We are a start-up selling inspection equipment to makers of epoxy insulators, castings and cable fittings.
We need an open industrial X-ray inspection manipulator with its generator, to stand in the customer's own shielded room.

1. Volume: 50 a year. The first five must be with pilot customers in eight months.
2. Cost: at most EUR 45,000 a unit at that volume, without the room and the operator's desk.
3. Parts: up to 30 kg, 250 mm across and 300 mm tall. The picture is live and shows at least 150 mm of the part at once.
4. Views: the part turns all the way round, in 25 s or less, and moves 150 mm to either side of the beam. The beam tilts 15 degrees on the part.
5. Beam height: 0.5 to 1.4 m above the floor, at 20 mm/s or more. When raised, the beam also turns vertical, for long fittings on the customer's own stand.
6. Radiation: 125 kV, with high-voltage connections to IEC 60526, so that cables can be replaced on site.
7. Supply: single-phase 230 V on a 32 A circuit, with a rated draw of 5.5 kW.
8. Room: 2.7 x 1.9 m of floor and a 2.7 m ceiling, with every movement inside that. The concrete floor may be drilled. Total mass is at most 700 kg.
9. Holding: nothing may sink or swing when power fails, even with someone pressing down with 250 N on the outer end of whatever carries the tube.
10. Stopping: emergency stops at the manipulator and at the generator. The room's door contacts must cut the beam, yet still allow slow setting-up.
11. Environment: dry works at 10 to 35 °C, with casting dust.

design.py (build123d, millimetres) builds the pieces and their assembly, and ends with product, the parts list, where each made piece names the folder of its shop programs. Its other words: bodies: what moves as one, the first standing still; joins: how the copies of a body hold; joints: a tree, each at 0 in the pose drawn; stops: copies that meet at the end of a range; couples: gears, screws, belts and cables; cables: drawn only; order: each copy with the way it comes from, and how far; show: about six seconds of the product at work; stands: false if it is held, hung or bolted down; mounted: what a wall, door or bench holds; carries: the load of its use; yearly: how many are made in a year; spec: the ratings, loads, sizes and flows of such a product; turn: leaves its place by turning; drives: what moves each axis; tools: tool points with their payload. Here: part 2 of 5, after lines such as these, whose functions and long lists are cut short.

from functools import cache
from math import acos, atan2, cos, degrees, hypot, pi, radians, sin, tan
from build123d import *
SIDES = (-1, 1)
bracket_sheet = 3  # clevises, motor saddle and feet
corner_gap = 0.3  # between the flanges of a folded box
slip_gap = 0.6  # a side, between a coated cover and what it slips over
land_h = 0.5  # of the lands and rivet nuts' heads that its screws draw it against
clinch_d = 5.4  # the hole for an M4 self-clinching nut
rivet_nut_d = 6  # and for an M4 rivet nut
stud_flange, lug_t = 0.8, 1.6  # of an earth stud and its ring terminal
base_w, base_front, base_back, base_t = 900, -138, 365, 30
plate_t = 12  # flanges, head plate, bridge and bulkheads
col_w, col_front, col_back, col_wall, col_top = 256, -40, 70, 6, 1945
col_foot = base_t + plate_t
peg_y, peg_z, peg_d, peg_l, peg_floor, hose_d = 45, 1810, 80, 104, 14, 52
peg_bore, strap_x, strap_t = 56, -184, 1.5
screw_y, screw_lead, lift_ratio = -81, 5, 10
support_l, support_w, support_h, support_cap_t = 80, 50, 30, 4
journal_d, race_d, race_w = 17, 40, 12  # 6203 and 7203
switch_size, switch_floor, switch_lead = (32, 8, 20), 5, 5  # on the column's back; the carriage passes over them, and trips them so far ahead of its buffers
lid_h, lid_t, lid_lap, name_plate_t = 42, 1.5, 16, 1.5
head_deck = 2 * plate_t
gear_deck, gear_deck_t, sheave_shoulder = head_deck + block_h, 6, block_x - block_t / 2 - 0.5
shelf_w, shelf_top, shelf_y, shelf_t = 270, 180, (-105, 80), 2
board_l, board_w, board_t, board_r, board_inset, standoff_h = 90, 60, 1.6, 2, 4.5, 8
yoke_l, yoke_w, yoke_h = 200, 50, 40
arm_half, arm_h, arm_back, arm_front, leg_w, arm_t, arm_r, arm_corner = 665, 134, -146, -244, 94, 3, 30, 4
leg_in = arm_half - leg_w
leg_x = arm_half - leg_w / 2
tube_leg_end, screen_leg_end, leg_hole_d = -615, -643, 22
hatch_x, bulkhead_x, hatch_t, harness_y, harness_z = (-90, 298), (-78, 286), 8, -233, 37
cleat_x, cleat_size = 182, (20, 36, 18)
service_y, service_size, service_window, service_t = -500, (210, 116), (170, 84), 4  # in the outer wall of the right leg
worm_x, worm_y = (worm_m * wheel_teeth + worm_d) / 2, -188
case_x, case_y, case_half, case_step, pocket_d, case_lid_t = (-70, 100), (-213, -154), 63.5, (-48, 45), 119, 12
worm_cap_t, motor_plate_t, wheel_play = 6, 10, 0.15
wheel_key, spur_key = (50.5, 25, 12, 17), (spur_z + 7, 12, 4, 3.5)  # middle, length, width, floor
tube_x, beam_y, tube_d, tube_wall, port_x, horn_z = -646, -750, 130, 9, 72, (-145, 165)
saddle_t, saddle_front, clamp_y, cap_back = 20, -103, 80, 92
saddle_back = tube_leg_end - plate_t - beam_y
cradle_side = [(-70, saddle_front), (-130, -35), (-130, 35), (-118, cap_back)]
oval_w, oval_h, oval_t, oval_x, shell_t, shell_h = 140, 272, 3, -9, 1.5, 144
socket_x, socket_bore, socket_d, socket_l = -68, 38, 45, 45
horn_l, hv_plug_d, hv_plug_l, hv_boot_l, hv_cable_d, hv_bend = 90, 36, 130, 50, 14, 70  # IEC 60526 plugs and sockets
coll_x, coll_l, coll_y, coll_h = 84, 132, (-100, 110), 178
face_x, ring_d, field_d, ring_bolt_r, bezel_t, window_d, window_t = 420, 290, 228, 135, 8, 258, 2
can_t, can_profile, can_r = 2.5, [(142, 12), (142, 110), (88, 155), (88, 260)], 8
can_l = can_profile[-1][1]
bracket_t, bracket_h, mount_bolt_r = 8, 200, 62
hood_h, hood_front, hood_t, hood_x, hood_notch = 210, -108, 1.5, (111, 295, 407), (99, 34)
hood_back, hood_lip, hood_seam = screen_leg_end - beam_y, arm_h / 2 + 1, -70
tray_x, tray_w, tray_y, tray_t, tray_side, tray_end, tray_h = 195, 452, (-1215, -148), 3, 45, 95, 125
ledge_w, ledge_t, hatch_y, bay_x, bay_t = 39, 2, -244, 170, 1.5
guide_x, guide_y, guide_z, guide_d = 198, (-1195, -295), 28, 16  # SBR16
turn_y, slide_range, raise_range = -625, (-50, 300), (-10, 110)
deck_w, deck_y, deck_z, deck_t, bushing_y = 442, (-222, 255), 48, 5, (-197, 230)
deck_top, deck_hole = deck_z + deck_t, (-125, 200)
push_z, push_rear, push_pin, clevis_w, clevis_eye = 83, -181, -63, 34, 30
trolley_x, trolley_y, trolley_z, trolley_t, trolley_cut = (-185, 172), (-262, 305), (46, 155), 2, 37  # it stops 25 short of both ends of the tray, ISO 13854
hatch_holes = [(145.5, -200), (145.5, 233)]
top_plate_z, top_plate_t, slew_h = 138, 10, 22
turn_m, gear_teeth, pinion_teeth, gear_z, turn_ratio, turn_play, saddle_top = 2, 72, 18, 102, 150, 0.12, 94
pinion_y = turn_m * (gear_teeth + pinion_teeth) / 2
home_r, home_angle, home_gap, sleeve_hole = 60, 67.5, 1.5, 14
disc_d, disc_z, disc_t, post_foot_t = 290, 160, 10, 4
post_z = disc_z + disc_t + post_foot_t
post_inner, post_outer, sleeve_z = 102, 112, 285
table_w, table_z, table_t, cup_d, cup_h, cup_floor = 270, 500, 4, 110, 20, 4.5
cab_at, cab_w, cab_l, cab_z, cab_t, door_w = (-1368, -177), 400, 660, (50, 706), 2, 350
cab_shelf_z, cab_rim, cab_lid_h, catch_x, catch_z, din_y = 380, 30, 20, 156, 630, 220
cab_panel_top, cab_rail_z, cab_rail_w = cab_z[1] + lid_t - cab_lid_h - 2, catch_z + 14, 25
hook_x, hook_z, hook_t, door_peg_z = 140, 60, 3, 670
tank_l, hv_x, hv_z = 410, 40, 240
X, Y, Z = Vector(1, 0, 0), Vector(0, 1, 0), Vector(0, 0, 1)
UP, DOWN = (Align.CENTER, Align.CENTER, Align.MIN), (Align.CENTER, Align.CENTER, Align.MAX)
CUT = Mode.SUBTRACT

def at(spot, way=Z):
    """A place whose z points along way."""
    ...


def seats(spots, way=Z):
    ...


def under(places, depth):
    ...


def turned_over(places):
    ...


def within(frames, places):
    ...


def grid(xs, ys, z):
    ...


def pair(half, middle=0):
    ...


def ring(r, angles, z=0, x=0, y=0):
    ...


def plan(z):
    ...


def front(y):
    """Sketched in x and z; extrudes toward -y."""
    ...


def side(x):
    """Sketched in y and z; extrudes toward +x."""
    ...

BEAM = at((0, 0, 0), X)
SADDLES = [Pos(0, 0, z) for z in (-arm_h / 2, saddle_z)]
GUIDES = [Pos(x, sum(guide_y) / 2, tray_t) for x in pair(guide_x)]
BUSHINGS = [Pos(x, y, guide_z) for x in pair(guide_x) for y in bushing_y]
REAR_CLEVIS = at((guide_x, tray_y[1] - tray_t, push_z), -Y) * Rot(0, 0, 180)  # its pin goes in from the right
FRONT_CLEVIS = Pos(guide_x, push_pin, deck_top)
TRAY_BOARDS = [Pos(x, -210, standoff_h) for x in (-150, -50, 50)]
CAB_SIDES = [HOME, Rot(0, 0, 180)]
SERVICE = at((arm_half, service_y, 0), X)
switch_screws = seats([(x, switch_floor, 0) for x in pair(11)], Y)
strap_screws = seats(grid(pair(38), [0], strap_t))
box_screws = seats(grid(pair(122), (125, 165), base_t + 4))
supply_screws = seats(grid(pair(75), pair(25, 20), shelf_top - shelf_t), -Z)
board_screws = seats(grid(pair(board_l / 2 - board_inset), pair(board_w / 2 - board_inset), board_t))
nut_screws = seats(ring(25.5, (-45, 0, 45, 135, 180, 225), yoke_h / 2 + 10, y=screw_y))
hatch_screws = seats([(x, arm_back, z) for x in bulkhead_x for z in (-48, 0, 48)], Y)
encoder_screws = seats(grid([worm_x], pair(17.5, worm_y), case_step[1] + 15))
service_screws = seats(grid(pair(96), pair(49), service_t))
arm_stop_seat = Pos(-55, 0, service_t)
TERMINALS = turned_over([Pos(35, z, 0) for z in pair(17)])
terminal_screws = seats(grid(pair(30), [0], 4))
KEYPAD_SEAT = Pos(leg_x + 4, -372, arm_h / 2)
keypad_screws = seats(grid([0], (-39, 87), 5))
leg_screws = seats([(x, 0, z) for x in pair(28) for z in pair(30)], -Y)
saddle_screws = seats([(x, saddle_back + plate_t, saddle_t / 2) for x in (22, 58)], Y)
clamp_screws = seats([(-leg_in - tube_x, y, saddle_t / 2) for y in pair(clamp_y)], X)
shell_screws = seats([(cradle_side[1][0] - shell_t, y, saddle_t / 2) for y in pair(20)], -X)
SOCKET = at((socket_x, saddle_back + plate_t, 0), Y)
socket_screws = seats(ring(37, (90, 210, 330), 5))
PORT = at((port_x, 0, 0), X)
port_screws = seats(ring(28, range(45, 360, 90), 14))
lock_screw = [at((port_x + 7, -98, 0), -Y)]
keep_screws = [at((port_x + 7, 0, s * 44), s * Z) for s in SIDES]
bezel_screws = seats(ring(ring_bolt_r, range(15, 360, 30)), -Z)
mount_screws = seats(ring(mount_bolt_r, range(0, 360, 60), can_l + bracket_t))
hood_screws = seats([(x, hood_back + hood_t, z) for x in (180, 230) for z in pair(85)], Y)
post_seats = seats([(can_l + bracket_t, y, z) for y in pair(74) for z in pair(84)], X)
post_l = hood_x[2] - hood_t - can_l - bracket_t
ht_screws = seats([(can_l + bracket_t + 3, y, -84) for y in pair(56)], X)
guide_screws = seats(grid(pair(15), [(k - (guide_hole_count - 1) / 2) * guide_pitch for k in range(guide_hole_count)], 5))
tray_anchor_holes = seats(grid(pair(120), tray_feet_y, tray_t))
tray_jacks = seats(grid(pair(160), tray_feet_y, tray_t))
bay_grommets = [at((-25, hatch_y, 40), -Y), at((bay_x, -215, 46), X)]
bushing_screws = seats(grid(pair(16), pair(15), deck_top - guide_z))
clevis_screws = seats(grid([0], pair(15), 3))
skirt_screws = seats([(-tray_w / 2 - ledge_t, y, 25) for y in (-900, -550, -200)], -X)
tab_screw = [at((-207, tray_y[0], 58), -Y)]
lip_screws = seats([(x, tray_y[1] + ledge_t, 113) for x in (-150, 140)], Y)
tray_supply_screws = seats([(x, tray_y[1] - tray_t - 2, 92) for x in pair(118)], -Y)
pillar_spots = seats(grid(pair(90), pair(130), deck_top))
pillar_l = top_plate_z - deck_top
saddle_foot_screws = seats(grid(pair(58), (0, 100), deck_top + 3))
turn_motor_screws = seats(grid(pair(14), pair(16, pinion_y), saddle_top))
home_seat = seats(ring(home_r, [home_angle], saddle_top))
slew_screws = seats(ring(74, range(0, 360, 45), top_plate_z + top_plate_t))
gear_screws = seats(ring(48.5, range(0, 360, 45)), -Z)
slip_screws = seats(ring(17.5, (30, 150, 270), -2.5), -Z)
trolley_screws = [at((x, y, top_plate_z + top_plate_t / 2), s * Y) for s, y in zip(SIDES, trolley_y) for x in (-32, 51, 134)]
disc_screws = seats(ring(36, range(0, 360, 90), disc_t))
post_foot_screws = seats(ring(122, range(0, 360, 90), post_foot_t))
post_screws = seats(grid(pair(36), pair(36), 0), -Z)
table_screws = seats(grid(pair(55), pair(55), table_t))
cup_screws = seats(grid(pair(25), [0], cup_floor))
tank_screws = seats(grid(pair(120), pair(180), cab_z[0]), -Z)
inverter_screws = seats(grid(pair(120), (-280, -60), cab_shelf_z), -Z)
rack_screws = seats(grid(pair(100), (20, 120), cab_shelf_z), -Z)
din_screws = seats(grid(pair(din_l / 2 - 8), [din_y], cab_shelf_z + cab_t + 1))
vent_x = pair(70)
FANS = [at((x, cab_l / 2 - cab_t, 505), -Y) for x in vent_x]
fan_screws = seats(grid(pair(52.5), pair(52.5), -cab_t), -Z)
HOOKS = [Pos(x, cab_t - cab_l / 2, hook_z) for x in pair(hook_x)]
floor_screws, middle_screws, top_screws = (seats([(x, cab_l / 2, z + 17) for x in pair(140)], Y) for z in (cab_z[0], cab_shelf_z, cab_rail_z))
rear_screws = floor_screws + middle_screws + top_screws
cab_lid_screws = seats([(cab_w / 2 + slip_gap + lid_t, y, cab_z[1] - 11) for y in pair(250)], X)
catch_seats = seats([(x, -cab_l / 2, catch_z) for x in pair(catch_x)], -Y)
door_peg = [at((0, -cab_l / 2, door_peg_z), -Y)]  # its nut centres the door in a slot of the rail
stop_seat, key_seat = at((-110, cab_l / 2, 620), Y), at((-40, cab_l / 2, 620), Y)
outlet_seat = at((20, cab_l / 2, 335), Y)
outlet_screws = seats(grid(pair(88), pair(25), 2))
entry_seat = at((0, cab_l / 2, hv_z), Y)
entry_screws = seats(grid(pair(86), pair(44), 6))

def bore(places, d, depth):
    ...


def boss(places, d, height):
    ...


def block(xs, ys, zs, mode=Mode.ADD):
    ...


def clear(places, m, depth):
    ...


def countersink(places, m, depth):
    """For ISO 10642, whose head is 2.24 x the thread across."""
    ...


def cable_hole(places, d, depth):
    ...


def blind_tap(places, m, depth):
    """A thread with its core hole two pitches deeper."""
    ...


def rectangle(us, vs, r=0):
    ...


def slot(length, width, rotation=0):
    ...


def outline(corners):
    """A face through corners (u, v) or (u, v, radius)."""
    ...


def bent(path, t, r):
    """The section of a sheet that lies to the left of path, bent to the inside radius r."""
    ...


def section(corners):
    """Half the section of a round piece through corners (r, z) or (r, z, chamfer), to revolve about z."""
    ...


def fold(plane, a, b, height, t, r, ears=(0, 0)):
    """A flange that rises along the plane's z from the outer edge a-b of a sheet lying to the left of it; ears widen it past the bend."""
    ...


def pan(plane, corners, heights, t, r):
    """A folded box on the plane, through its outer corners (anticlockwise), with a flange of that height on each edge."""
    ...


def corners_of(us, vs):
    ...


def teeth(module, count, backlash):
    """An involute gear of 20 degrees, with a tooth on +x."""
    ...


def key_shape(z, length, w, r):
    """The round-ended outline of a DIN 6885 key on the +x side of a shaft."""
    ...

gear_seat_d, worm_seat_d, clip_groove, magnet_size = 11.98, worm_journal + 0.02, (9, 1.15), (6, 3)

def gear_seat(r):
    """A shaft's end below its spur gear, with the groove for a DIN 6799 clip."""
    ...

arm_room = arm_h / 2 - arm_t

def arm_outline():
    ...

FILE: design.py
def make_arm_top():
    with BuildPart() as p:
        extrude(plan(arm_room) * arm_outline(), arm_t, dir=Z)
        bore([KEYPAD_SEAT], 10, arm_t)
        bore(within([KEYPAD_SEAT], under(keypad_screws, 5)), 3, arm_t)
    return p.part


def make_inner_wall():
    with BuildPart() as p:
        extrude(bent([(-leg_in, tube_leg_end), (-leg_in, arm_front), (leg_in, arm_front), (leg_in, screen_leg_end)], arm_t, arm_r), arm_room, both=True)
    return p.part


def make_tube_wall():
    with BuildPart() as p:
        extrude(bent([(hatch_x[0] - 0.5, arm_back), (-arm_half, arm_back), (-arm_half, tube_leg_end)], arm_t, arm_corner), arm_room, both=True)
    return p.part


def make_screen_wall():
    with BuildPart() as p:
        extrude(bent([(arm_half, screen_leg_end), (arm_half, arm_back), (hatch_x[1] + 0.5, arm_back)], arm_t, arm_corner), arm_room, both=True)
        extrude(SERVICE * rectangle(*(pair(size / 2) for size in service_window), 8), -arm_t, mode=CUT)
        bore(under(within([SERVICE], service_screws), service_t), 4, arm_t)
    return p.part


def make_service_cover():  # it carries the stop button and the terminals of all the arm's leads
    with BuildPart() as p:
        extrude(rectangle(*(pair(size / 2) for size in service_size), 8), service_t)
        clear(service_screws, 4, service_t)
        bore([arm_stop_seat], 22, service_t)
        bore(under(within(TERMINALS, terminal_screws), 4), 4, service_t)
    return p.part


def make_cleat():
    w, length, h = cleat_size
    with BuildPart() as p:
        block(pair(w / 2), (-length, 0), pair(h / 2))
        blind_tap([at((0, 0, 0), Y)], 6, 14)
    return p.part


def make_bulkhead():
    with BuildPart() as p:
        block(pair(plate_t / 2), (arm_front + arm_t, arm_back - hatch_t), pair(arm_room))
        for z in pair(harness_z):
            extrude(side(0) * Pos(arm_front + arm_t, z) * slot(52, 24), plate_t, both=True, mode=CUT)
        blind_tap(seats([(0, arm_back - hatch_t, s.position.Z) for s in hatch_screws[:3]], Y), 6, 14)
    return p.part


def make_leg_end():
    with BuildPart() as p:
        block(pair(leg_w / 2 - arm_t), (0, plate_t), pair(arm_room))
        cable_hole([at((0, plate_t, 0), Y)], leg_hole_d, plate_t)
        bore(leg_screws, 8, plate_t)
    return p.part


# Tube cradle


def make_cradle_back():
    leg = Pos(-leg_x - tube_x, saddle_back, 0)
    with BuildPart() as p:
        block((-112, -leg_in - tube_x), (saddle_back, saddle_back + plate_t), pair(arm_h / 2))
        cable_hole([leg * at((0, 0, 0), -Y)], leg_hole_d, plate_t)
        bore([SOCKET], socket_bore + 6, plate_t)
        clear(within([leg], leg_screws), 8, plate_t)
        countersink(within(SADDLES, saddle_screws), 8, plate_t)
        bore(under(within([SOCKET], socket_screws), 5), 4, plate_t)
    return p.part


def make_saddle():
    width = -leg_in - tube_x
    with BuildPart() as p:
        block((0, width), (saddle_front, saddle_back), (0, saddle_t))
        bore([at((0, 0, saddle_t))], tube_d, saddle_t)
        clear(clamp_screws, 8, width)
        blind_tap(under(saddle_screws, plate_t), 8, 15)
    return p.part


def make_clamp_cap():
    with BuildPart() as p:
        extrude(outline([(-1, cap_back), (-1, saddle_front)] + [(*c, 4) for c in cradle_side]), saddle_t, dir=Z)
        bore([at((0, 0, saddle_t))], tube_d, saddle_t)
        blind_tap(under(clamp_screws, 1 - leg_in - tube_x), 8, 17)
        blind_tap(under(shell_screws, shell_t), 4, 9)
    return p.part


plug_seat = at(tuple((Vector(*cradle_side[0]) + Vector(*cradle_side[1])) / 2), Z.cross(Vector(*cradle_side[1]) - Vector(*cradle_side[0])).normalized()) * Pos(0, 0, shell_t)


def make_cradle_shell():
    tail = Vector(*cradle_side[-1]) * 1.5 - Vector(*cradle_side[-2]) * 0.5
    with BuildPart() as p:
        extrude(bent([(50, saddle_front)] + cradle_side[:-1] + [(tail.X, tail.Y)], shell_t, 3), shell_h / 2, both=True)
        clear(within(SADDLES, shell_screws), 4, shell_t)
        bore([plug_seat], 20, shell_t)
    return p.part


def make_oval_cover():
    with BuildPart() as p:
        with BuildSketch():
            SlotOverall(oval_h, oval_w, rotation=90)
        extrude(amount=oval_t)
    return p.part


def make_hose_socket():
    with BuildPart() as p:
        revolve(section([(socket_bore / 2, 0, 1), (42, 0, 0.5), (42, 5, 0.5), (socket_d / 2, 5), (socket_d / 2, socket_l, 1.5), (socket_bore / 2, socket_l, 1)]), Axis.Z)
        clear(socket_screws, 4, 5)
    return p.part


def make_port_ring():  # on the tube's port of four M6; the collimator's lock screw and two keep screws bear in its groove
    with BuildPart() as p:
        revolve(section([(18, 0), (37.95, 0, 0.5), (37.95, 3.5), (36, 3.5), (36, 10.5), (37.95, 10.5), (37.95, 14, 0.8), (18, 14, 0.5)]), Axis.Z)
        countersink(port_screws, 6, 14)
    return p.part


# Intensifier


def make_bezel():
    with BuildPart() as p:
        revolve(section([(field_d / 2, 0, 1), (ring_d / 2, 0, 2), (ring_d / 2, bezel_t), (field_d / 2, bezel_t)]), Axis.Z)
        countersink(bezel_screws, 4, bezel_t)
    return p.part


def make_input_window():
    with BuildPart() as p:
        Cylinder(window_d / 2 - 0.5, window_t, align=UP)
    return p.part


def make_face_ring():
    r, mouth = can_profile[0]
    spigot, seat = r - can_t - 0.1, bezel_t + window_t
    with BuildPart() as p:
        revolve(section([(window_d / 2, bezel_t), (ring_d / 2, bezel_t), (ring_d / 2, mouth, 0.5), (spigot, mouth), (spigot, 24, 0.8), (125, 24), (125, seat), (window_d / 2, seat)]), Axis.Z)
        bore(under(bezel_screws, bezel_t), 4, 24 - bezel_t)
    return p.part


def make_intensifier_housing():
    with BuildPart() as p:
        revolve(Plane.XZ * bent(can_profile + [(35, can_l)], can_t, can_r), Axis.Z)
        clear(under(mount_screws, bracket_t), 6, can_t)
    return p.part


def make_intensifier_bracket():
    x, leg = can_l + bracket_t, Pos(leg_x - face_x, hood_back - bracket_t, 0)
    with BuildPart() as p:
        extrude(bent([(x, -100), (x, hood_back), (leg_in - face_x, hood_back)], bracket_t, 12), bracket_h / 2, both=True)
        bore([at((x, 0, 0), X)], 70, bracket_t)
        cable_hole([leg * at((0, 0, 0), -Y)], leg_hole_d, bracket_t)
        bore([at((x, 68, 62), X)], 14, bracket_t)
        clear(within([leg], leg_screws), 8, bracket_t)
        clear(within([BEAM], mount_screws), 6, bracket_t)
        clear(post_seats, 5, bracket_t)
        bore(under(hood_screws, hood_t) + under(ht_screws, 3), 4, bracket_t)
    return p.part


def hood_sheet(path, screws):
    half, depth = hood_notch
    r = round((half**2 + depth**2) / (2 * depth))
    with BuildPart() as p:
        extrude(side(hood_x[0]) * bent(path, hood_t, 2), hood_x[1] - hood_x[0], dir=X)
        for way in (Z, Y):  # it follows the housing's cone
            with Locations(at((hood_x[0] + depth - r, 0, 0), way)):
                Cylinder(r, 2 * hood_h, mode=CUT)
        clear(screws, 4, hood_t)
    return p.part


def make_hood():
    y, z = hood_back + hood_t, hood_h / 2
    return hood_sheet([(y, hood_lip), (y, z), (hood_front, z), (hood_front, -z), (hood_seam, -z)], hood_screws[1::2])


def make_hood_floor():  # welded in underneath, since the brake cannot close the section
    y, z = hood_back + hood_t, hood_h / 2
    return hood_sheet([(hood_seam, -z), (y, -z), (y, -hood_lip)], hood_screws[::2])


def make_hood_cap():
    y = hood_back + hood_t
    end = Plane((hood_x[2], 0, 0), x_dir=Y, z_dir=-X)
    with BuildPart() as p:
        pan(end, corners_of((hood_front, y), pair(hood_h / 2)), [hood_x[2] - hood_x[1] - 0.5] * 4, hood_t, hood_t)
        block((arm_half - face_x + 1, hood_x[1] + 1), (hood_back, y), pair(arm_h / 2))
        clear(under(post_seats, -post_l - hood_t), 5, hood_t)
    return p.part


def standoff(d, length, m):
    with BuildPart() as p:
        revolve(section([(0, 0), (d / 2, 0, 0.5), (d / 2, length, 0.5), (0, length)]), Axis.Z)
        blind_tap([at((0, 0, 0), -Z), at((0, 0, length))], m, 2 * m + 2)
    return p.part


def make_hood_post():
    return standoff(12, post_l, 5)


# Slide


def make_tray_pan():
    x = tray_w / 2
    with BuildPart() as p:
        extrude(front(tray_y[1] - tray_t) * bent([(-x, tray_side), (-x, 0), (x, 0), (x, tray_side)], tray_t, tray_t), tray_y[1] - tray_y[0] - 2 * tray_t, dir=-Y)
        bore(under(within(GUIDES, guide_screws), 5), 5, tray_t)
        bore(under(skirt_screws, ledge_t), 3, tray_t)
        clear(tray_anchor_holes, 10, tray_t)  # for M10 floor anchors
        clear(tray_jacks, 8, tray_t)
        bore(under(within(TRAY_BOARDS, board_screws), board_t + standoff_h - tray_t), 4.2, tray_t)
    return p.part


def hand_hole(y):
    return front(y) * Pos(0, 44) * slot(72, 22)


def make_tray_front():
    x, y = tray_w / 2, tray_y[0] + tray_t
    with BuildPart() as p:
        extrude(front(y) * outline([(-x - ledge_t, 0), (x, 0), (x, tray_end, 2), (ledge_w - x, tray_end, 2), (ledge_w - x, tray_h), (-x - ledge_t, tray_h, 2)]), tray_t, dir=-Y)
        extrude(hand_hole(y), tray_t, mode=CUT)
        bore([at((-128, y, 42), Y)], 14, tray_t)
        clear(tab_screw, 4, tray_t)
    return p.part


inlet_seat, grommet_seat = at((125, tray_y[1], 46), Y), at((65, tray_y[1], 46), Y)  # beside the column, where their plugs have room


def make_tray_back():
    x, y = tray_w / 2, tray_y[1]
    with BuildPart() as p:
        extrude(front(y) * outline([(-x, 0), (x, 0), (x, tray_h - ledge_t - 2), (-x, tray_h - ledge_t - 2)]), tray_t, dir=-Y)
        extrude(hand_hole(y), tray_t, mode=CUT)
        extrude(inlet_seat * rectangle(pair(23.7), pair(13.7), 1), -tray_t, mode=CUT)  # for an IEC C14 inlet
        bore([grommet_seat], 20, tray_t)
        bore(under(lip_screws, ledge_t) + under(tray_supply_screws, 2), 3, tray_t)
        clear(under(within([REAR_CLEVIS], clevis_screws), 3), 5, tray_t)
    return p.part


def make_bay_wall():  # it shuts the electrics off from the open tray
    with BuildPart() as p:
        extrude(plan(tray_t) * bent([(2 * tray_t - tray_w / 2, hatch_y), (bay_x, hatch_y), (bay_x, tray_y[1] - tray_t)], bay_t, bay_t), tray_h - ledge_t - tray_t - 1, dir=Z)
        bore(bay_grommets, 20, bay_t)
    return p.part


def make_tray_cover():
    t = r = ledge_t
    left, ledge, right = -tray_w / 2 - t, ledge_w - tray_w / 2, tray_w / 2
    near, far, edge = tray_y[0] + tray_t, tray_y[1] + t, r + t
    top = Plane((0, 0, tray_h), x_dir=Y, z_dir=-Z)  # sketched in y and x
    with BuildPart() as p:
        extrude(top * outline([(near + edge, left + edge), (far - edge, left + edge), (far - edge, right), (hatch_y, right), (hatch_y, ledge - edge), (near + edge, ledge - edge)]), t, dir=-Z)
        fold(top, (near + edge, left), (far - edge, left), tray_h - 4, t, r, (edge - corner_gap, t))
        fold(top, (far, left + edge), (far, right), 19, t, r)
        fold(top, (hatch_y - 4, ledge), (near + edge, ledge), 20, t, r)
        fold(top, (near, ledge - edge), (near, left + edge), 78, t, r)
        clear(skirt_screws + lip_screws, 3, t)
        bore(under(tab_screw, tray_t), clinch_d, t)
    return p.part


def make_clevis():
    x = clevis_w / 2
    with BuildPart() as p:
        extrude(front(25) * bent([(-x, clevis_eye + 12), (-x, 0), (x, 0), (x, clevis_eye + 12)], bracket_sheet, bracket_sheet), 50, dir=-Y)
        for s in SIDES:
            extrude(side(0) * outline([(s * 25, 12), (s * 25, clevis_eye + 12), (s * 5, clevis_eye + 12), (s * 10, clevis_eye + 7), (s * 10, 12)]), x, both=True, mode=CUT)
        bore([at((x, 0, clevis_eye), X)], 8, clevis_w)
        clear(clevis_screws, 5, 3)
    return p.part


def make_clevis_pin():
    end = clevis_w + 0.4
    with BuildPart() as p:
        revolve(section([(0, -3), (6, -3, 0.5), (6, 0), (3.97, 0), (3.97, end), (3, end), (3, end + 0.8), (3.97, end + 0.8), (3.97, end + 8, 0.6), (0, end + 8)]), Axis.Z)
    return p.part


def make_deck():
    with BuildPart() as p:
        extrude(plan(deck_z) * rectangle(pair(deck_w / 2), deck_y, 3), deck_t)
        countersink(within(BUSHINGS, bushing_screws), 5, deck_t)
        countersink(turned_over(under(pillar_spots, deck_t)), 6, deck_t)
        bore(under(saddle_foot_screws, 3), 5, deck_t)
        bore(under(within([FRONT_CLEVIS], clevis_screws), 3), 5, deck_t)
        bore([at((*deck_hole, deck_top))], 24, deck_t)
    return p.part


def make_pillar():
    return standoff(20, pillar_l, 6)


def make_motor_saddle():
    low = deck_top + bracket_sheet
    with BuildPart() as p:
        extrude(front(125) * bent([(70, low), (42, low), (42, saddle_top), (-42, saddle_top), (-42, low), (-70, low)], bracket_sheet, bracket_sheet), 150, dir=-Y)
        bore([at((0, pinion_y, saddle_top))], 16, 3)
        bore([at((0, 0, saddle_top))], sleeve_hole, 3)
        clear(home_seat, 8, 3)
        clear(turn_motor_screws, 4, 3)
        clear(saddle_foot_screws, 5, 3)
    return p.part


def make_bearing_plate():
    top = top_plate_z + top_plate_t
    with BuildPart() as p:
        extrude(plan(top_plate_z) * rectangle((-110, 150), (trolley_y[0] + trolley_t, trolley_y[1] - trolley_t), 5), top_plate_t)
        for _, y in hatch_holes:
            extrude(plan(top_plate_z) * rectangle((124, 170), pair(32, y), 5), top_plate_t, mode=CUT)
        bore([at((0, 0, top))], 126, top_plate_t)
        countersink(slew_screws, 5, top_plate_t)
        countersink(under(pillar_spots, deck_top - top), 6, top_plate_t)
        blind_tap(under(trolley_screws, trolley_t), 4, 9)
    return p.part


def make_trolley_cover():
    (x0, x1), (y0, y1), cut = trolley_x, trolley_y, trolley_cut
    top = Plane((0, 0, trolley_z[1]), x_dir=Y, z_dir=-Z)  # sketched in y and x
    deep, short = trolley_z[1] - trolley_z[0], trolley_z[1] - deck_top - 1
    with BuildPart() as p:
        pan(top, [(y0 + cut, x0), (y1 - cut, x0), (y1, x0 + cut), (y1, x1), (y0, x1), (y0, x0 + cut)], [short, deep, deep, short, deep, deep], trolley_t, trolley_t)
        bore([at((0, 0, trolley_z[1]))], 120, trolley_t)
        for x, y in hatch_holes:
            extrude(top * rectangle(pair(28, y), pair(17.5, x), 1), trolley_t, mode=CUT)
        bore([at((-125, y0, 70), -Y)], 14, trolley_t)
        clear(trolley_screws, 4, trolley_t)
    return p.part


gear_hub_h = top_plate_z - slew_h - gear_z


def make_turn_gear():
    with BuildPart() as p:
        extrude(teeth(turn_m, gear_teeth, turn_play), gear_hub_h - 2, dir=Z)
        revolve(section([(0, 0), (56, 0), (56, gear_hub_h), (39.98, gear_hub_h), (39.98, gear_hub_h + 3, 0.5), (0, gear_hub_h + 3)]), Axis.Z)
        bore([at((0, 0, 0), -Z)], 23, gear_hub_h + 3)
        countersink(gear_screws, 5, gear_hub_h)
        bore(under(slip_screws, 2.5), 4, gear_hub_h + 3)
        bore(seats(ring(home_r, [home_angle]), -Z), 10, 4)  # the home sensor finds it once a turn
    return p.part


def make_turn_pinion():
    with BuildPart() as p:
        extrude(teeth(turn_m, pinion_teeth, turn_play), 14, dir=Z)
        boss([at((0, 0, 0), -Z)], 22, 6)
        revolve(section([(0, -6), (5.4, -6), (5, -5.6), (5, 14), (0, 14)]), Axis.Z, mode=CUT)
        block((0, 6.4), pair(1.5), (-6, 14), CUT)
    return p.part


def make_turn_hub():
    h = disc_z - top_plate_z
    with BuildPart() as p:
        revolve(section([(15, -4), (39.98, -4, 0.5), (39.98, 0), (56, 0, 0.5), (56, h, 0.5), (24.98, h), (24.98, h + 4, 0.5), (15, h + 4, 0.5)]), Axis.Z)
        blind_tap(gear_screws, 5, 11)
        blind_tap(under(disc_screws, disc_t - h), 6, 12)
    return p.part


def make_disc():
    with BuildPart() as p:
        revolve(section([(25, 0, 0.5), (disc_d / 2, 0, 1), (disc_d / 2, disc_t, 1), (25, disc_t)]), Axis.Z)
        countersink(disc_screws, 6, disc_t)
        bore(under(post_foot_screws, post_foot_t - disc_t), 5, disc_t)
    return p.part


def make_post_foot():
    with BuildPart() as p:
        with BuildSketch():
            Circle(disc_d / 2 - 1)
            Rectangle(table_w, table_w, mode=Mode.INTERSECT)
        extrude(amount=post_foot_t)
        bore([at((0, 0, post_foot_t))], 50, post_foot_t)
        countersink(post_foot_screws, 5, post_foot_t)
        countersink(post_screws, 5, post_foot_t)
    return p.part


def make_table():
    edge = table_w / 2 - 9
    with BuildPart() as p:
        extrude(rectangle(pair(table_w / 2), pair(table_w / 2), 2), table_t)
        countersink(table_screws, 5, table_t)
        bore(under(cup_screws, cup_floor - table_t), 3, table_t)
        bore(seats([s for s in grid((-edge, 0, edge), (-edge, 0, edge), table_t) if s[:2] != (0, 0)]), 4, table_t)  # M4 for fixtures
    return p.part


def make_sample_cup():
    r = cup_d / 2
    with BuildPart() as p:
        revolve(section([(0, 0), (r, 0, 0.5), (r, cup_h, 0.5), (r - 4, cup_h, 0.5), (r - 4, cup_floor), (0, cup_floor)]), Axis.Z)
        countersink(cup_screws, 3, cup_floor)
    return p.part


# Generator cabinet

cab_inside = pair(cab_w / 2 - cab_t), pair(cab_l / 2 - cab_t)


def make_cabinet_floor():
    with BuildPart() as p:
        pan(plan(cab_z[0]), corners_of(*cab_inside), [cab_rim] * 4, cab_t, cab_t)
        clear(tank_screws, 8, cab_t)
        for x, y, _ in grid(pair(75), range(-305, -220, 14), 0):  # air inlet
            extrude(plan(cab_z[0]) * Pos(x, y) * slot(130, 8), cab_t, mode=CUT)
        bore(under(floor_screws, cab_t), clinch_d, cab_t)
        for hook in HOOKS:
            extrude(front(hook.position.Y) * rectangle(pair(7, hook.position.X), (hook_z, hook_z + 16), 1), cab_t, dir=Y, mode=CUT)
    return p.part


def make_cabinet_shelf():
    with BuildPart() as p:
        pan(plan(cab_shelf_z), corners_of(*cab_inside), [cab_rim] * 4, cab_t, cab_t)
        extrude(plan(cab_shelf_z) * rectangle(pair(100), (270, 305), 10), cab_t, mode=CUT)
        for xs, ys in ((pair(140), (-316, -298)), ((-182, -148), (-290, -120))):  # the fans draw their air through these, along the inverter's fins
            extrude(plan(cab_shelf_z) * rectangle(xs, ys, 5), cab_t, mode=CUT)
        clear(inverter_screws + rack_screws, 6, cab_t)
        bore(under(din_screws, 1) + under(middle_screws, cab_t), clinch_d, cab_t)
    return p.part


def make_cabinet_side():
    x, y = cab_w / 2, cab_l / 2
    with BuildPart() as p:
        extrude(plan(cab_z[0]) * bent([(door_w / 2, -y), (x, -y), (x, y), (door_w / 2, y)], cab_t, cab_t), cab_z[1] - cab_z[0], dir=Z)
        bore(under(cab_lid_screws, lid_t + slip_gap), rivet_nut_d, cab_t)
    return p.part


def make_cabinet_rail():  # it carries the lid and backs the top of the door or the rear panel; the catches' cams lock under it
    x, y, top = cab_inside[0][1] - 2 * cab_t, cab_inside[1][1], cab_z[1] + lid_t
    with BuildPart() as p:
        extrude(side(-x) * bent([(y, cab_rail_z), (y, top), (y - cab_rail_w, top)], cab_t, cab_t), 2 * x, dir=X)
        bore(under(top_screws, cab_t), clinch_d, cab_t)
        extrude(front(y) * Pos(0, door_peg_z + 3) * slot(18, 9, 90), cab_t, mode=CUT)
    return p.part


def make_door_hook():  # it stands in a slot of the floor's rim
    with BuildPart() as p:
        extrude(side(0) * outline([(0, 0), (cab_t + 0.6, 0), (cab_t + 1.6, -4.5), (12, -4.5, 1), (12, 10, 3), (0, 10)]), hook_t / 2, both=True)
    return p.part


def cabinet_panel(y):
    return front(y) * rectangle(pair(door_w / 2 - 1), (cab_z[0] + 4, cab_panel_top), 2)


def make_cabinet_door():  # unlocked, it tilts out by the keys in its catches and lifts off its hooks
    with BuildPart() as p:
        extrude(cabinet_panel(cab_t - cab_l / 2), cab_t)
        bore(catch_seats, 16, cab_t)
        clear(door_peg, 4, cab_t)
    return p.part


def make_cabinet_rear():
    with BuildPart() as p:
        extrude(cabinet_panel(cab_l / 2), cab_t)
        bore([stop_seat, key_seat], 22, cab_t)
        extrude(outlet_seat * rectangle(pair(80), pair(20), 4), -cab_t, mode=CUT)
        extrude(entry_seat * rectangle(pair(hv_x + 38), pair(38), 10), -cab_t, mode=CUT)  # the high-voltage plugs pass with their ring nuts
        bore(within([outlet_seat], under(outlet_screws, 2)) + within([entry_seat], under(entry_screws, 6)), clinch_d, cab_t)
        clear(rear_screws + within(FANS, fan_screws), 4, cab_t)
        for x, z, _ in grid(vent_x, (*range(93, 180, 14), *range(463, 550, 14)), 0):  # inlet, and the fans' outlet
            extrude(front(cab_l / 2) * Pos(x, z) * slot(110, 10), cab_t, mode=CUT)
    return p.part


def make_cabinet_lid():
    with BuildPart() as p:
        top = Plane((0, 0, cab_z[1] + 2 * lid_t), x_dir=X, z_dir=-Z)
        pan(top, corners_of(pair(cab_w / 2 + slip_gap + lid_t), pair(cab_l / 2 + slip_gap + lid_t)), [cab_lid_h + lid_t] * 4, lid_t, lid_t)
        clear(within(CAB_SIDES, cab_lid_screws), 4, lid_t)
    return p.part


def make_cabinet_foot():
    h = cab_z[0]
    with BuildPart() as p:
        extrude(side(-60) * bent([(-28, h), (-28, 0), (28, 0), (28, h)], bracket_sheet, bracket_sheet), 60, dir=X)
        extrude(front(28) * outline([(-60, 0), (-30, 0), (-30, 12), (-60, h - 6)]), 56, dir=-Y, mode=CUT)
    return p.part


# Standard parts


def hexagon(across):
    with BuildSketch() as sketch:
        RegularPolygon(across / 2, 6, major_radius=False)
    return sketch.sketch


@cache
def make_screw(standard, m, length):
    shank = [(0, -length), (m / 2, -length, min(0.1 * m, 0.6))]
    cap_d = {3: 5.5, 4: 7, 5: 8.5, 6: 10, 8: 13, 10: 16, 12: 18}.get(m)
    dome = {3: 5.7, 4: 7.6, 5: 9.5, 6: 10.5}.get(m, 0) / 2
    if standard == "ISO4762":
        head, top, key = [(m / 2, 0), (cap_d / 2, 0), (cap_d / 2, m, 0.1 * m)], m, {3: 2.5, 4: 3, 5: 4, 6: 5, 8: 6, 10: 8, 12: 10}[m]
    elif standard == "ISO10642":
        head, top, key = [(m / 2, -0.62 * m), (1.12 * m, 0)], 0, {3: 2, 4: 2.5, 5: 3, 6: 4, 8: 5, 10: 6}[m]
    elif standard == "ISO7380":
        head, top, key = [(m / 2, 0), (dome, 0), (dome, 0.08 * m), (0.8 * dome, 0.33 * m), (0.42 * dome, 0.55 * m)], 0.55 * m, {3: 2, 4: 2.5, 5: 3, 6: 4}[m]
    else:
        head, top, key = [(m / 2, 0)], 0, m / 2
    with BuildPart() as p:
        revolve(section(shank + head + [(0, top)]), Axis.Z)
        extrude(plan(top) * hexagon(key), -0.44 * m, mode=CUT)
    return p.part


@cache
def make_ring(bore_d, outside, width):
    """A washer, a seal, a lock nut, a standoff, or one ring of a bearing."""
    with BuildPart() as p:
        Cylinder(outside / 2, width, align=UP)
        Cylinder(bore_d / 2, width, align=UP, mode=CUT)
    return p.part


@cache
def make_nut(m, across, height):
    with BuildPart() as p:
        extrude(hexagon(across), height)
        Cylinder(m / 2, height, align=UP, mode=CUT)
    return p.part


def make_clinch_nut():
    with BuildPart() as p:
        revolve(section([(2, -0.9), (clinch_d / 2, -0.9), (clinch_d / 2, 0), (3.95, 0), (3.95, 2), (2, 2)]), Axis.Z)
    return p.part


def make_rivet_nut():
    with BuildPart() as p:
        revolve(section([(2, -10), (rivet_nut_d / 2, -10, 0.3), (rivet_nut_d / 2, 0), (4, 0), (4, land_h), (2, land_h)]), Axis.Z)
    return p.part


def make_weld_stud():
    with BuildPart() as p:
        revolve(section([(0, 0), (3.25, 0), (3.25, stud_flange), (2.5, stud_flange), (2.5, 12, 0.5), (0, 12)]), Axis.Z)
    return p.part


def make_lock_nut(m, outside, height):
    with BuildPart() as p:
        add(make_ring(m, outside, height))
        with PolarLocations(outside / 2, 4):
            Box(4, outside / 8, height, align=UP, mode=CUT)
    return p.part


def make_rod(d, length):
    with BuildPart() as p:
        revolve(section([(0, 0), (d / 2, 0, 0.6), (d / 2, length, 0.6), (0, length)]), Axis.Z)
    return p.part


def make_clip(groove, outside, t):
    with BuildPart() as p:
        add(make_ring(groove, outside, t))
        extrude(outline([(0, 0), (outside, -0.8 * outside), (outside, 0.8 * outside)]), t, dir=Z, mode=CUT)
    return p.part


def make_key(z, length, w, r, h):
    with BuildPart() as p:
        extrude(key_shape(z, length, w, r), h)
    return p.part


def make_buffer():
    with BuildPart() as p:
        revolve(section([(0, -10), (3, -10), (3, 0), (10, 0), (10, 20, 2), (0, 20)]), Axis.Z)
    return p.part


def make_grommet(hole, wall, inside, lip=1.5):
    r = hole / 2
    with BuildPart() as p:
        revolve(section([(inside / 2, 1.5), (r + 2, 1.5, 0.7), (r + 2, 0), (r, 0), (r, -wall), (r + lip, -wall), (r + lip - 1.2, -wall - 2), (inside / 2, -wall - 2)]), Axis.Z)
    return p.part


# Bought units of the column

screw_top = col_top + head_deck + support_h - 2 * race_w
foot_spring_h = 5  # the foot bearing floats on a wave spring, and takes up the column's tolerance
screw_foot = col_foot + support_h - 2 * race_w + foot_spring_h
screw_key = (col_top + gear_deck + 38, 40, 5, 4)


def make_ball_screw():
    r, nut, top = journal_d / 2, screw_top + 2 * race_w, col_top + gear_deck + 66
    with BuildPart() as p:
        low = [(0, screw_foot - 1), (r, screw_foot - 1, 0.5), (r, screw_foot + race_w), (12.5, screw_foot + race_w, 0.5)]
        revolve(section(low + [(12.5, screw_top, 0.5), (r, screw_top), (r, nut + 9, 1), (7, nut + 9), (7, top, 0.5), (0, top)]), Axis.Z)
        extrude(key_shape(*screw_key), 5, mode=CUT)
    return p.part


def make_ball_nut():
    top = yoke_h / 2
    with BuildPart() as p:
        revolve(section([(12.5, top - 41), (19.99, top - 41, 1), (19.99, top), (31, top), (31, top + 10), (12.5, top + 10)]), Axis.Z)
        block(pair(31), pair(24), (top - 41, top + 10), Mode.INTERSECT)
        clear(within([Pos(0, -screw_y, 0)], nut_screws), 6, 10)
        boss([at((0, -18, top + 10))], 7, 10)  # grease nipple
    return p.part


LIFT_MOTOR = Pos(0, screw_y, gear_deck + gear_deck_t)


def make_lift_gearmotor():
    axis = at((30, 0, 31.5), Y)
    with BuildPart() as p:
        extrude(rectangle((-39, 57), pair(39), 10), 63)
        boss([axis], 50, 45)
        boss(under([axis], -42), 62, 98)  # motor
        boss(under([axis], -140), 56, 34)  # brake and encoder
        Cylinder(12.6, 63, align=UP, mode=CUT)
        bore([at((0, 0, 39.6))], 44.4, 16.2)
        bore(seats(grid(pair(23), pair(23), 0), -Z), 6, 12)
    return p.part


def make_lift_output():
    with BuildPart() as p:
        revolve(section([(7, 0), (12.5, 0), (12.5, 23.5), (22, 23.5), (22, 39.5), (12.5, 39.5), (12.5, 63), (7, 63)]), Axis.Z)
        block((0, 9.3), pair(2.5), (0, 63), CUT)
    return p.part


def make_rope_end():
    with BuildPart() as p:
        revolve(section([(0, -16), (4, -16, 0.6), (4, 16), (5, 16), (5, 50, 1.5), (0, 50)]), Axis.Z)
        extrude(plan(16) * hexagon(11), 8)
    return p.part


def make_limit_switch():
    with BuildPart() as p:
        block(pair(switch_size[0] / 2), (0, switch_size[1]), pair(switch_size[2] / 2))
        bore(turned_over(switch_screws), 6.5, switch_size[1])
        clear(switch_screws, 3, switch_floor)
    return p.part


def make_head_supply():
    with BuildPart() as p:
        block(pair(107.5), pair(57.5, 20), (shelf_top, shelf_top + 30))
        block((-107.5, -93), pair(50, 20), (shelf_top + 14, shelf_top + 30), CUT)
        bore(under(supply_screws, shelf_t), 4, 6)
    return p.part


gland, box_z, box_sockets, box_glands = (-70, 145), base_t + 45, {"stator": -26, "mains": 26, "control": 78}, (136, 154)


def make_connector_box():
    with BuildPart() as p:
        extrude(plan(base_t) * rectangle(pair(132), (112, 178), 5), 4)
        extrude(plan(base_t) * rectangle(pair(110), (105, 185), 6), 110)
        extrude(plan(base_t + 4) * rectangle(pair(107), (108, 182), 3), 103, mode=CUT)
        boss([at((*gland, base_t + 110))], hose_d + 10, 25)
        bore([at((*gland, base_t + 135))], hose_d + 1, 28)
        boss(seats([(x, 185, box_z) for x in box_sockets.values()], Y), 36, 18)  # keyed sockets for the site cables
        glands = seats([(110, y, base_t + 30) for y in box_glands], X) + [at((0, 105, box_z), -Y)]
        boss(glands, 16, 5)
        bore(under(glands, -5), 9, 8)
        clear(box_screws, 6, 4)
    return p.part

def make_hose_strap():
    r = hose_d / 2
    with BuildPart() as p:
        block(pair(45), pair(8), (0, strap_t))
        for half, mode in ((r + strap_t, Mode.ADD), (r, CUT)):
            block(pair(half), pair(8), (0, r), mode)
            with Locations(at((0, 0, r), Y)):
                Cylinder(half, 16, mode=mode)
        block(pair(r), pair(8), (-strap_t, r), CUT)
        block(pair(45), pair(8), (-strap_t, 0), CUT)
        clear(strap_screws, 4, strap_t)
    return p.part


# Bought units of the arm


def make_pivot_gearmotor():
    z = case_step[0] + motor_plate_t
    with BuildPart() as p:
        extrude(plan(z) * rectangle((-22, 41), (-46, 22), 6), 45)
        boss([at((41, -20, z + 22.5), X)], 58, 97)
        boss([at((138, -20, z + 22.5), X)], 40, 12)  # encoder
        bore([at((0, 0, z), -Z)], 12.2, 35)
        bore([at((0, 0, z + 14.9), -Z)], 24.4, 10.2)
        bore(seats(grid(pair(14), pair(14), z), -Z), 5, 12)
    return p.part


def make_pivot_output():
    with BuildPart() as p:
        revolve(section(gear_seat(gear_seat_d / 2) + [(gear_seat_d / 2, -4), (0, -4)]), Axis.Z)
        boss([at((0, 0, case_step[0] + motor_plate_t + 15))], 24, 10)
        extrude(key_shape(*spur_key), 4)
    return p.part


def make_pivot_encoder():
    z = case_step[1] + worm_cap_t
    with BuildPart() as p:
        boss([at((worm_x, worm_y, z))], 42, 9)
        clear(encoder_screws, 3, 9)
    return p.part


def make_terminal_block():
    with BuildPart() as p:
        extrude(rectangle(pair(35), pair(12), 2), 4)
        extrude(rectangle(pair(25), pair(12), 1), 20)
        bore(seats(grid(range(-20, 21, 8), pair(6), 20)), 4, 3)
        clear(terminal_screws, 4, 4)
    return p.part


def make_keypad():
    with BuildPart() as p:
        extrude(rectangle(pair(21), pair(95), 7), 14)
        fillet(p.edges().group_by(Axis.Z)[-1], 3)
        extrude(plan(13) * rectangle(pair(15), (-86, -48), 2), 1, mode=CUT)
        boss(seats(grid(pair(9), range(-25, 80, 24), 14)), 10, 1)
        bore(under(keypad_screws, -9), 6.5, 9)
        clear(keypad_screws, 3, 5)
    return p.part


def make_keypad_display():
    with BuildPart() as p:
        extrude(plan(13) * rectangle(pair(15), (-86, -48), 2), 1)
    return p.part


tube_ends = (-184, 208)
HORNS = [at((0, 0, z), Y) for z in horn_z]
tube_sockets = under(HORNS, -horn_l)


def make_tube_housing():
    with BuildPart() as p:
        boss([at((0, 0, tube_ends[0]))], tube_d, tube_ends[1] - tube_ends[0])
        extrude(side(0) * rectangle(pair(40), pair(40), 8), port_x)
        boss(HORNS, 66, horn_l)
        bore([at((0, 0, tube_ends[1]))], tube_d - 2 * tube_wall, tube_ends[1] - tube_ends[0])
        bore([PORT], 34, 10)
        boss(under(tube_sockets, hv_plug_l + 4), hv_plug_d + 10, hv_plug_l)  # 75 kV three-pin sockets
        bore(tube_sockets, hv_plug_d, hv_plug_l)
        bore(under(within([PORT], port_screws), 14), 6, 12)
    return p.part


def make_tube_end_cap():
    with BuildPart() as p:
        revolve(section([(0, 14), (tube_d / 2 - tube_wall, 14, 5), (tube_d / 2 - tube_wall, 0), (tube_d / 2 + 1, 0), (tube_d / 2 + 1, 22), (0, 22)]), Axis.Z)
        fillet(p.edges().filter_by(GeomType.CIRCLE).group_by(Axis.Z)[-1], 12)
    return p.part


def make_tube_insert():  # the glass envelope
    outside = [(9, -116), (25, -116, 4), (25, -42), (50, -28, 4), (50, 40, 4), (38, 55), (38, 115, 6), (18, 115)]
    inside = [(18, 112), (35, 112, 5), (35, 54), (47, 38, 3), (47, -26, 3), (22, -40), (22, -113, 3), (9, -113)]
    with BuildPart() as p:
        revolve(section(outside + inside), Axis.Z)
    return p.part


def make_anode():
    with BuildPart() as p:
        revolve(section([(0, -121), (9, -121), (9, -108), (19, -108), (19, -48), (4, -44), (4, -12), (38, -12), (38, -5), (20, 1), (0, 1)]), Axis.Z)
    return p.part


def make_cathode():
    with BuildPart() as p:
        boss([at((0, 0, 35))], 36, 90)
        block((0, 36), pair(8), (31, 35))
        boss([at((28, 0, 14))], 16, 17)
    return p.part


def make_stator():
    with BuildPart() as p:
        revolve(section([(25, -110), (48, -110, 6), (48, -100), (tube_d / 2 - tube_wall, -100), (tube_d / 2 - tube_wall, -75), (48, -75), (48, -55, 6), (25, -55)]), Axis.Z)
    return p.part


def make_hv_plug():  # from the socket's mouth
    r = hv_plug_d / 2
    with BuildPart() as p:
        revolve(section([(0, -hv_plug_l), (r, -hv_plug_l, 2), (r, 0), (35, 0), (35, 12, 2), (20, 12), (11, hv_boot_l), (0, hv_boot_l)]), Axis.Z)
    return p.part


def make_hose_cuff():
    inside, r = socket_d / 2 - 0.2, hose_d / 2 + 2
    with BuildPart() as p:
        revolve(section([(inside, 10), (r, 10), (r, socket_l + 20, 1), (hose_d / 2, socket_l + 20), (hose_d / 2, socket_l), (inside, socket_l)]), Axis.Z)
    return p.part


def make_hose_clip():
    r = hose_d / 2 + 1.8
    with BuildPart() as p:
        Cylinder(r + 1, 12, align=UP)
        boss([at((-12, r + 4.5, 6), X)], 9, 24)
        Cylinder(r, 12, align=UP, mode=CUT)
    return p.part


coll_knobs = seats([(coll_x + 38, coll_y[0], z) for z in pair(40)], -Y)
coll_switches = seats([(coll_x + 90, coll_y[0], z) for z in pair(57)], -Y)
coll_face = coll_x + coll_l


def make_collimator():
    with BuildPart() as p:
        extrude(front(coll_y[1]) * rectangle((coll_x, coll_face), pair(coll_h / 2), 4), coll_y[1] - coll_y[0])
        block((coll_x + 4, coll_face - 3), (coll_y[0] + 3, coll_y[1] - 3), pair(coll_h / 2 - 3), CUT)
        extrude(side(port_x + 1) * rectangle(pair(50), pair(44), 10), coll_x - port_x)
        boss([at((port_x + 7, -50, 0), -Y)], 11, 44)
        bore([at((port_x + 14, 0, 0), X)], 76, 14)
        bore([at((coll_x + 4, 0, 0), X)], 36, 4)
        clear(under(lock_screw, 4), 6, 42)
        bore(under(lock_screw, 4), 6, 60)
        bore(keep_screws, 6, 8)
        extrude(side(coll_face) * rectangle(pair(68, 8), pair(59), 6), 10)
        extrude(side(coll_face - 3) * rectangle(pair(64, 8), pair(55), 4), 13, mode=CUT)
        for s, reach in zip(SIDES, (26, 16)):  # filter rails
            block((coll_face, coll_face + reach), (-78, coll_y[1] - 8), (s * 70, s * 76))
            block((coll_face + reach - 3, coll_face + reach), (-78, coll_y[1] - 8), (s * 63, s * 70))
        for knob in coll_knobs:  # field scales
            with Locations(*[knob * Rot(0, 0, a) * Pos(26, 0, 0) for a in range(-60, 61, 20)]):
                Box(7, 1, 0.4, align=DOWN, mode=CUT)
        boss(seats([(coll_x + 12, coll_y[0], z) for z in pair(58)], -Y), 6, 1.5)
    return p.part


def make_collimator_knob():
    with BuildPart() as p:
        revolve(section([(0, 0), (20, 0), (20, 3), (15, 5), (13.5, 20, 1.5), (0, 20)]), Axis.Z)
        block((0, 13), pair(0.6), (19.5, 20), CUT)
    return p.part


def make_collimator_switch():
    with BuildPart() as p:
        extrude(rectangle(pair(10), pair(9), 2), 2)
        extrude(rectangle(pair(7), pair(6), 1), 5)
    return p.part


def make_lamp_button():
    with BuildPart() as p:
        revolve(section([(0, 0), (9, 0), (9, 3, 0.5), (6, 3), (6, 7, 1), (0, 7)]), Axis.Z)
    return p.part


def make_collimator_window():
    with BuildPart() as p:
        extrude(side(coll_face + 7) * rectangle(pair(64, 8), pair(55), 4), 2)
        for ys, zs in ((pair(0.6), pair(50)), (pair(55), pair(0.6))):  # cross hairs
            block(pair(0.3, coll_face + 9), ys, zs, CUT)
    return p.part


def make_shutters():  # two pairs of lead blades on their carriers
    y, z = (coll_y[0] + 3, coll_y[1] - 3), coll_h / 2 - 3
    with BuildPart() as p:
        for s in SIDES:
            block((coll_face - 20, coll_face - 15), y, (s * 15, s * 60))
            block((coll_face - 25, coll_face - 20), (s * 15, s * 60), pair(z))
    return p.part


def make_mirror_and_lamp():
    z = coll_h / 2 - 3
    with BuildPart() as p:
        with Locations(Pos(coll_x + 50, 0, 0) * Rot(0, 0, -45)):
            Box(70, 1.5, 2 * z)
        block(pair(2, coll_x + 50), (0, 90), (-z, 2 - z))
        boss([at((coll_x + 50, 85, -z))], 14, z + 10)
    return p.part


tube_mount = can_l - can_t


def make_intensifier_tube():  # domed input, metal and ceramic shells, electrodes, anode and mount
    outside = [(0, 12), (45, 14), (85, 19), (121, 28), (123, 28), (123, 100), (80, 148), (80, 205), (55, 212), (55, tube_mount - 12), (75, tube_mount - 12), (75, tube_mount), (26, tube_mount)]
    inside = [(26, 248), (0, 248), (0, 245), (13, 245), (13, 228), (15, 228), (30, 245), (46, 245), (46, 208), (24, 208), (24, 203), (72, 203), (72, 146), (110, 100), (110, 55), (112, 55)]
    with BuildPart() as p:
        revolve(section(outside + inside + [(112, 101), (120, 96), (120, 31), (85, 22), (45, 17), (0, 15)]), Axis.Z)
        bore(under(mount_screws, bracket_t + can_t), 6, 11)
    return p.part


def make_lens():
    with BuildPart() as p:
        revolve(section([(0, -7), (26, -7), (26, 0), (31, 0), (31, 35), (24, 40), (24, 54), (12.7, 54), (12.7, 58), (0, 58)]), Axis.Z)  # C-mount
    return p.part


def make_camera():
    with BuildPart() as p:
        extrude(rectangle(pair(22), pair(22), 4), 48)
        bore([at((0, 0, 0), -Z)], 25.4, 8)  # C-mount
        boss([at((0, 0, 48))], 12, 8)
    return p.part


def make_intensifier_supply():
    x = can_l + bracket_t
    with BuildPart() as p:
        block((x, x + 3), pair(62), pair(12, -84))
        block((x, x + 70), pair(48), pair(12, -84))
        clear(ht_screws, 4, 3)
    return p.part


# Bought units of the slide


def make_guide():  # SBR16
    h, length = guide_z - tray_t, guide_y[1] - guide_y[0]
    with BuildPart() as p:
        extrude(front(length / 2) * outline([(-20, 0), (20, 0), (20, 5), (9, 5), (4, 12), (4, h), (-4, h), (-4, 12), (-9, 5), (-20, 5)]), length, dir=-Y)
        boss([at((0, -length / 2, h), Y)], guide_d, length)
        clear(guide_screws, 5, 5)
    return p.part


def make_bushing():  # SBR16UU
    top = deck_z - guide_z
    with BuildPart() as p:
        block(pair(22.5), pair(22.5), (-13, top))
        bore([at((0, 22.5, 0), Y)], guide_d + 0.04, 45)
        extrude(front(22.5) * outline([(-5, 0), (-5, -7), (-10, -13), (10, -13), (10, -7), (5, 0)]), 45, dir=-Y, mode=CUT)
        bore(under(bushing_screws, deck_t), 5, 12)
    return p.part


ACTUATOR = Pos(guide_x, push_rear, push_z)
eye_w, barrel = clevis_w - 6.4, (-100, -432)


def make_actuator_housing():
    with BuildPart() as p:
        extrude(front(-15) * rectangle(pair(20), (-56, 20), 12), 32)
        block(pair(eye_w / 2), (-15, 9), pair(9))
        extrude(front(-47) * rectangle(pair(19), pair(19), 5), -47 - barrel[0])
        boss([at((0, -47, -37), -Y)], 36, 62)
        bore([at((eye_w / 2, 0, 0), X)], 8, eye_w)
        bore([at((0, barrel[0], 0), -Y)], 20.2, 80)
    return p.part


def make_actuator_barrel():
    with BuildPart() as p:
        extrude(front(barrel[0]) * rectangle(pair(15), pair(16), 6), barrel[0] - barrel[1])
        bore([at((0, barrel[1], 0), -Y)], 20.2, barrel[0] - barrel[1])
    return p.part


def make_actuator_nose():
    with BuildPart() as p:
        extrude(front(barrel[1]) * rectangle(pair(16), pair(17), 7), 14)
        bore([at((0, barrel[1] - 14, 0), -Y)], 20.2, 14)
    return p.part


def make_actuator_rod():
    with BuildPart() as p:
        boss([at((0, -10, 0), Y)], 20, 442)
        boss([at((-eye_w / 2, 0, 0), X)], 16, eye_w)
        bore([at((eye_w / 2, 0, 0), X)], 8, eye_w)
    return p.part


def make_tray_supply():
    y = tray_y[1] - tray_t
    with BuildPart() as p:
        block(pair(125), (y - 2, y), pair(23, 92))
        block(pair(92), (y - 34, y), pair(23, 92))
        clear(tray_supply_screws, 3, 2)
    return p.part


def make_inlet():
    with BuildPart() as p:
        extrude(rectangle(pair(25), pair(15.2), 2), 2.5)
        extrude(rectangle(pair(23.6), pair(13.6), 1), -24)
        for s in SIDES:
            extrude(side(-6) * outline([(s * 13.6, -tray_t), (s * 14.3, -tray_t), (s * 13.6, -9)]), 12, dir=X)
        extrude(plan(2.5) * outline([(-20, -8), (4, -8), (4, 3), (-1, 8), (-15, 8), (-20, 3)]), 16, dir=-Z, mode=CUT)
    return p.part


def make_inlet_boot():  # stretched by 5 % over the inlet
    with BuildPart() as p:
        extrude(plan(-10) * rectangle(pair(25.5), pair(15.5), 3), -36)
        extrude(plan(-10) * rectangle(pair(22.4), pair(12.9), 1), -34, mode=CUT)
        bore([at((0, 0, -44))], 10, 2)
    return p.part


def make_home_sensor():
    tip = gear_z - home_gap - saddle_top
    with BuildPart() as p:
        revolve(section([(0, tip - 30), (4, tip - 30, 0.5), (4, tip, 0.5), (0, tip)]), Axis.Z)
    return p.part


def make_slewing_outer():
    with BuildPart() as p:
        add(make_ring(122.1, 165, slew_h))
        bore(seats([(s.position.X, s.position.Y, slew_h) for s in slew_screws]), 5, 14)
    return p.part


def make_slewing_inner():
    with BuildPart() as p:
        add(make_ring(80, 122, slew_h))
        clear(gear_screws, 5, slew_h)
    return p.part


def make_turn_gearmotor():
    top = saddle_top - 3
    with BuildPart() as p:
        extrude(plan(top) * rectangle(pair(22), (-22, 40), 4), -35)
        boss([at((0, 40, top - 17.5), Y)], 35, 82)
        bore([at((0, 0, top))], 10.2, 28)
        bore(seats(grid(pair(14), pair(16), top)), 4, 9)
    return p.part


def make_turn_output():
    with BuildPart() as p:
        revolve(section([(0, saddle_top - 30), (5, saddle_top - 30), (5, saddle_top - 2), (7, saddle_top - 2), (7, gear_z - 7), (4.99, gear_z - 7), (4.99, gear_z + 12.5, 0.5), (0, gear_z + 12.5)]), Axis.Z)
        bore([at((0, 0, gear_z + 12.5))], 4, 10)
        extrude(key_shape(gear_z + 3, 16, 3, 3.2), 3)
    return p.part


def make_slip_ring():
    with BuildPart() as p:
        boss([at((0, 0, -2.5))], 44, 2.5)
        boss([at((0, 0, 0))], 22, 28)
        bore([at((0, 0, -2.5), -Z)], 8.08, 26)
        clear(slip_screws, 4, 2.5)
    return p.part


def make_slip_ring_stub():
    with BuildPart() as p:
        revolve(section([(0, -15), (4, -15, 0.8), (4, 23), (0, 23)]), Axis.Z)
    return p.part


def post_profile(width, wall):
    with BuildSketch() as sketch:
        RectangleRounded(width, width, 8)
        with Locations(*[Rot(0, 0, a) * Pos(u, width / 2) for a in range(0, 360, 90) for u in pair(width / 2 - 14)]):
            Rectangle(1.6, 2, mode=CUT)
        RectangleRounded(width - 2 * wall, width - 2 * wall, 8 - wall, mode=CUT)
    return sketch.sketch


def make_post():
    """The lifting column's lower profile, with its foot, motor and screw."""
    height = table_z - post_z + raise_range[0] - 12
    with BuildPart() as p:
        extrude(post_profile(post_inner, 3.5), height)
        extrude(rectangle(pair(post_inner / 2 - 2), pair(post_inner / 2 - 2), 6), 10)
        block((-20, 46), pair(20), (10, 60))
        boss([at((28, 0, 60))], 36, 75)
        boss([at((-6, 0, 60))], 12, height - 70)
        bore(post_screws, 5, 9)
        bore([at((0, 0, 0), -Z)], 16, 20)
    return p.part
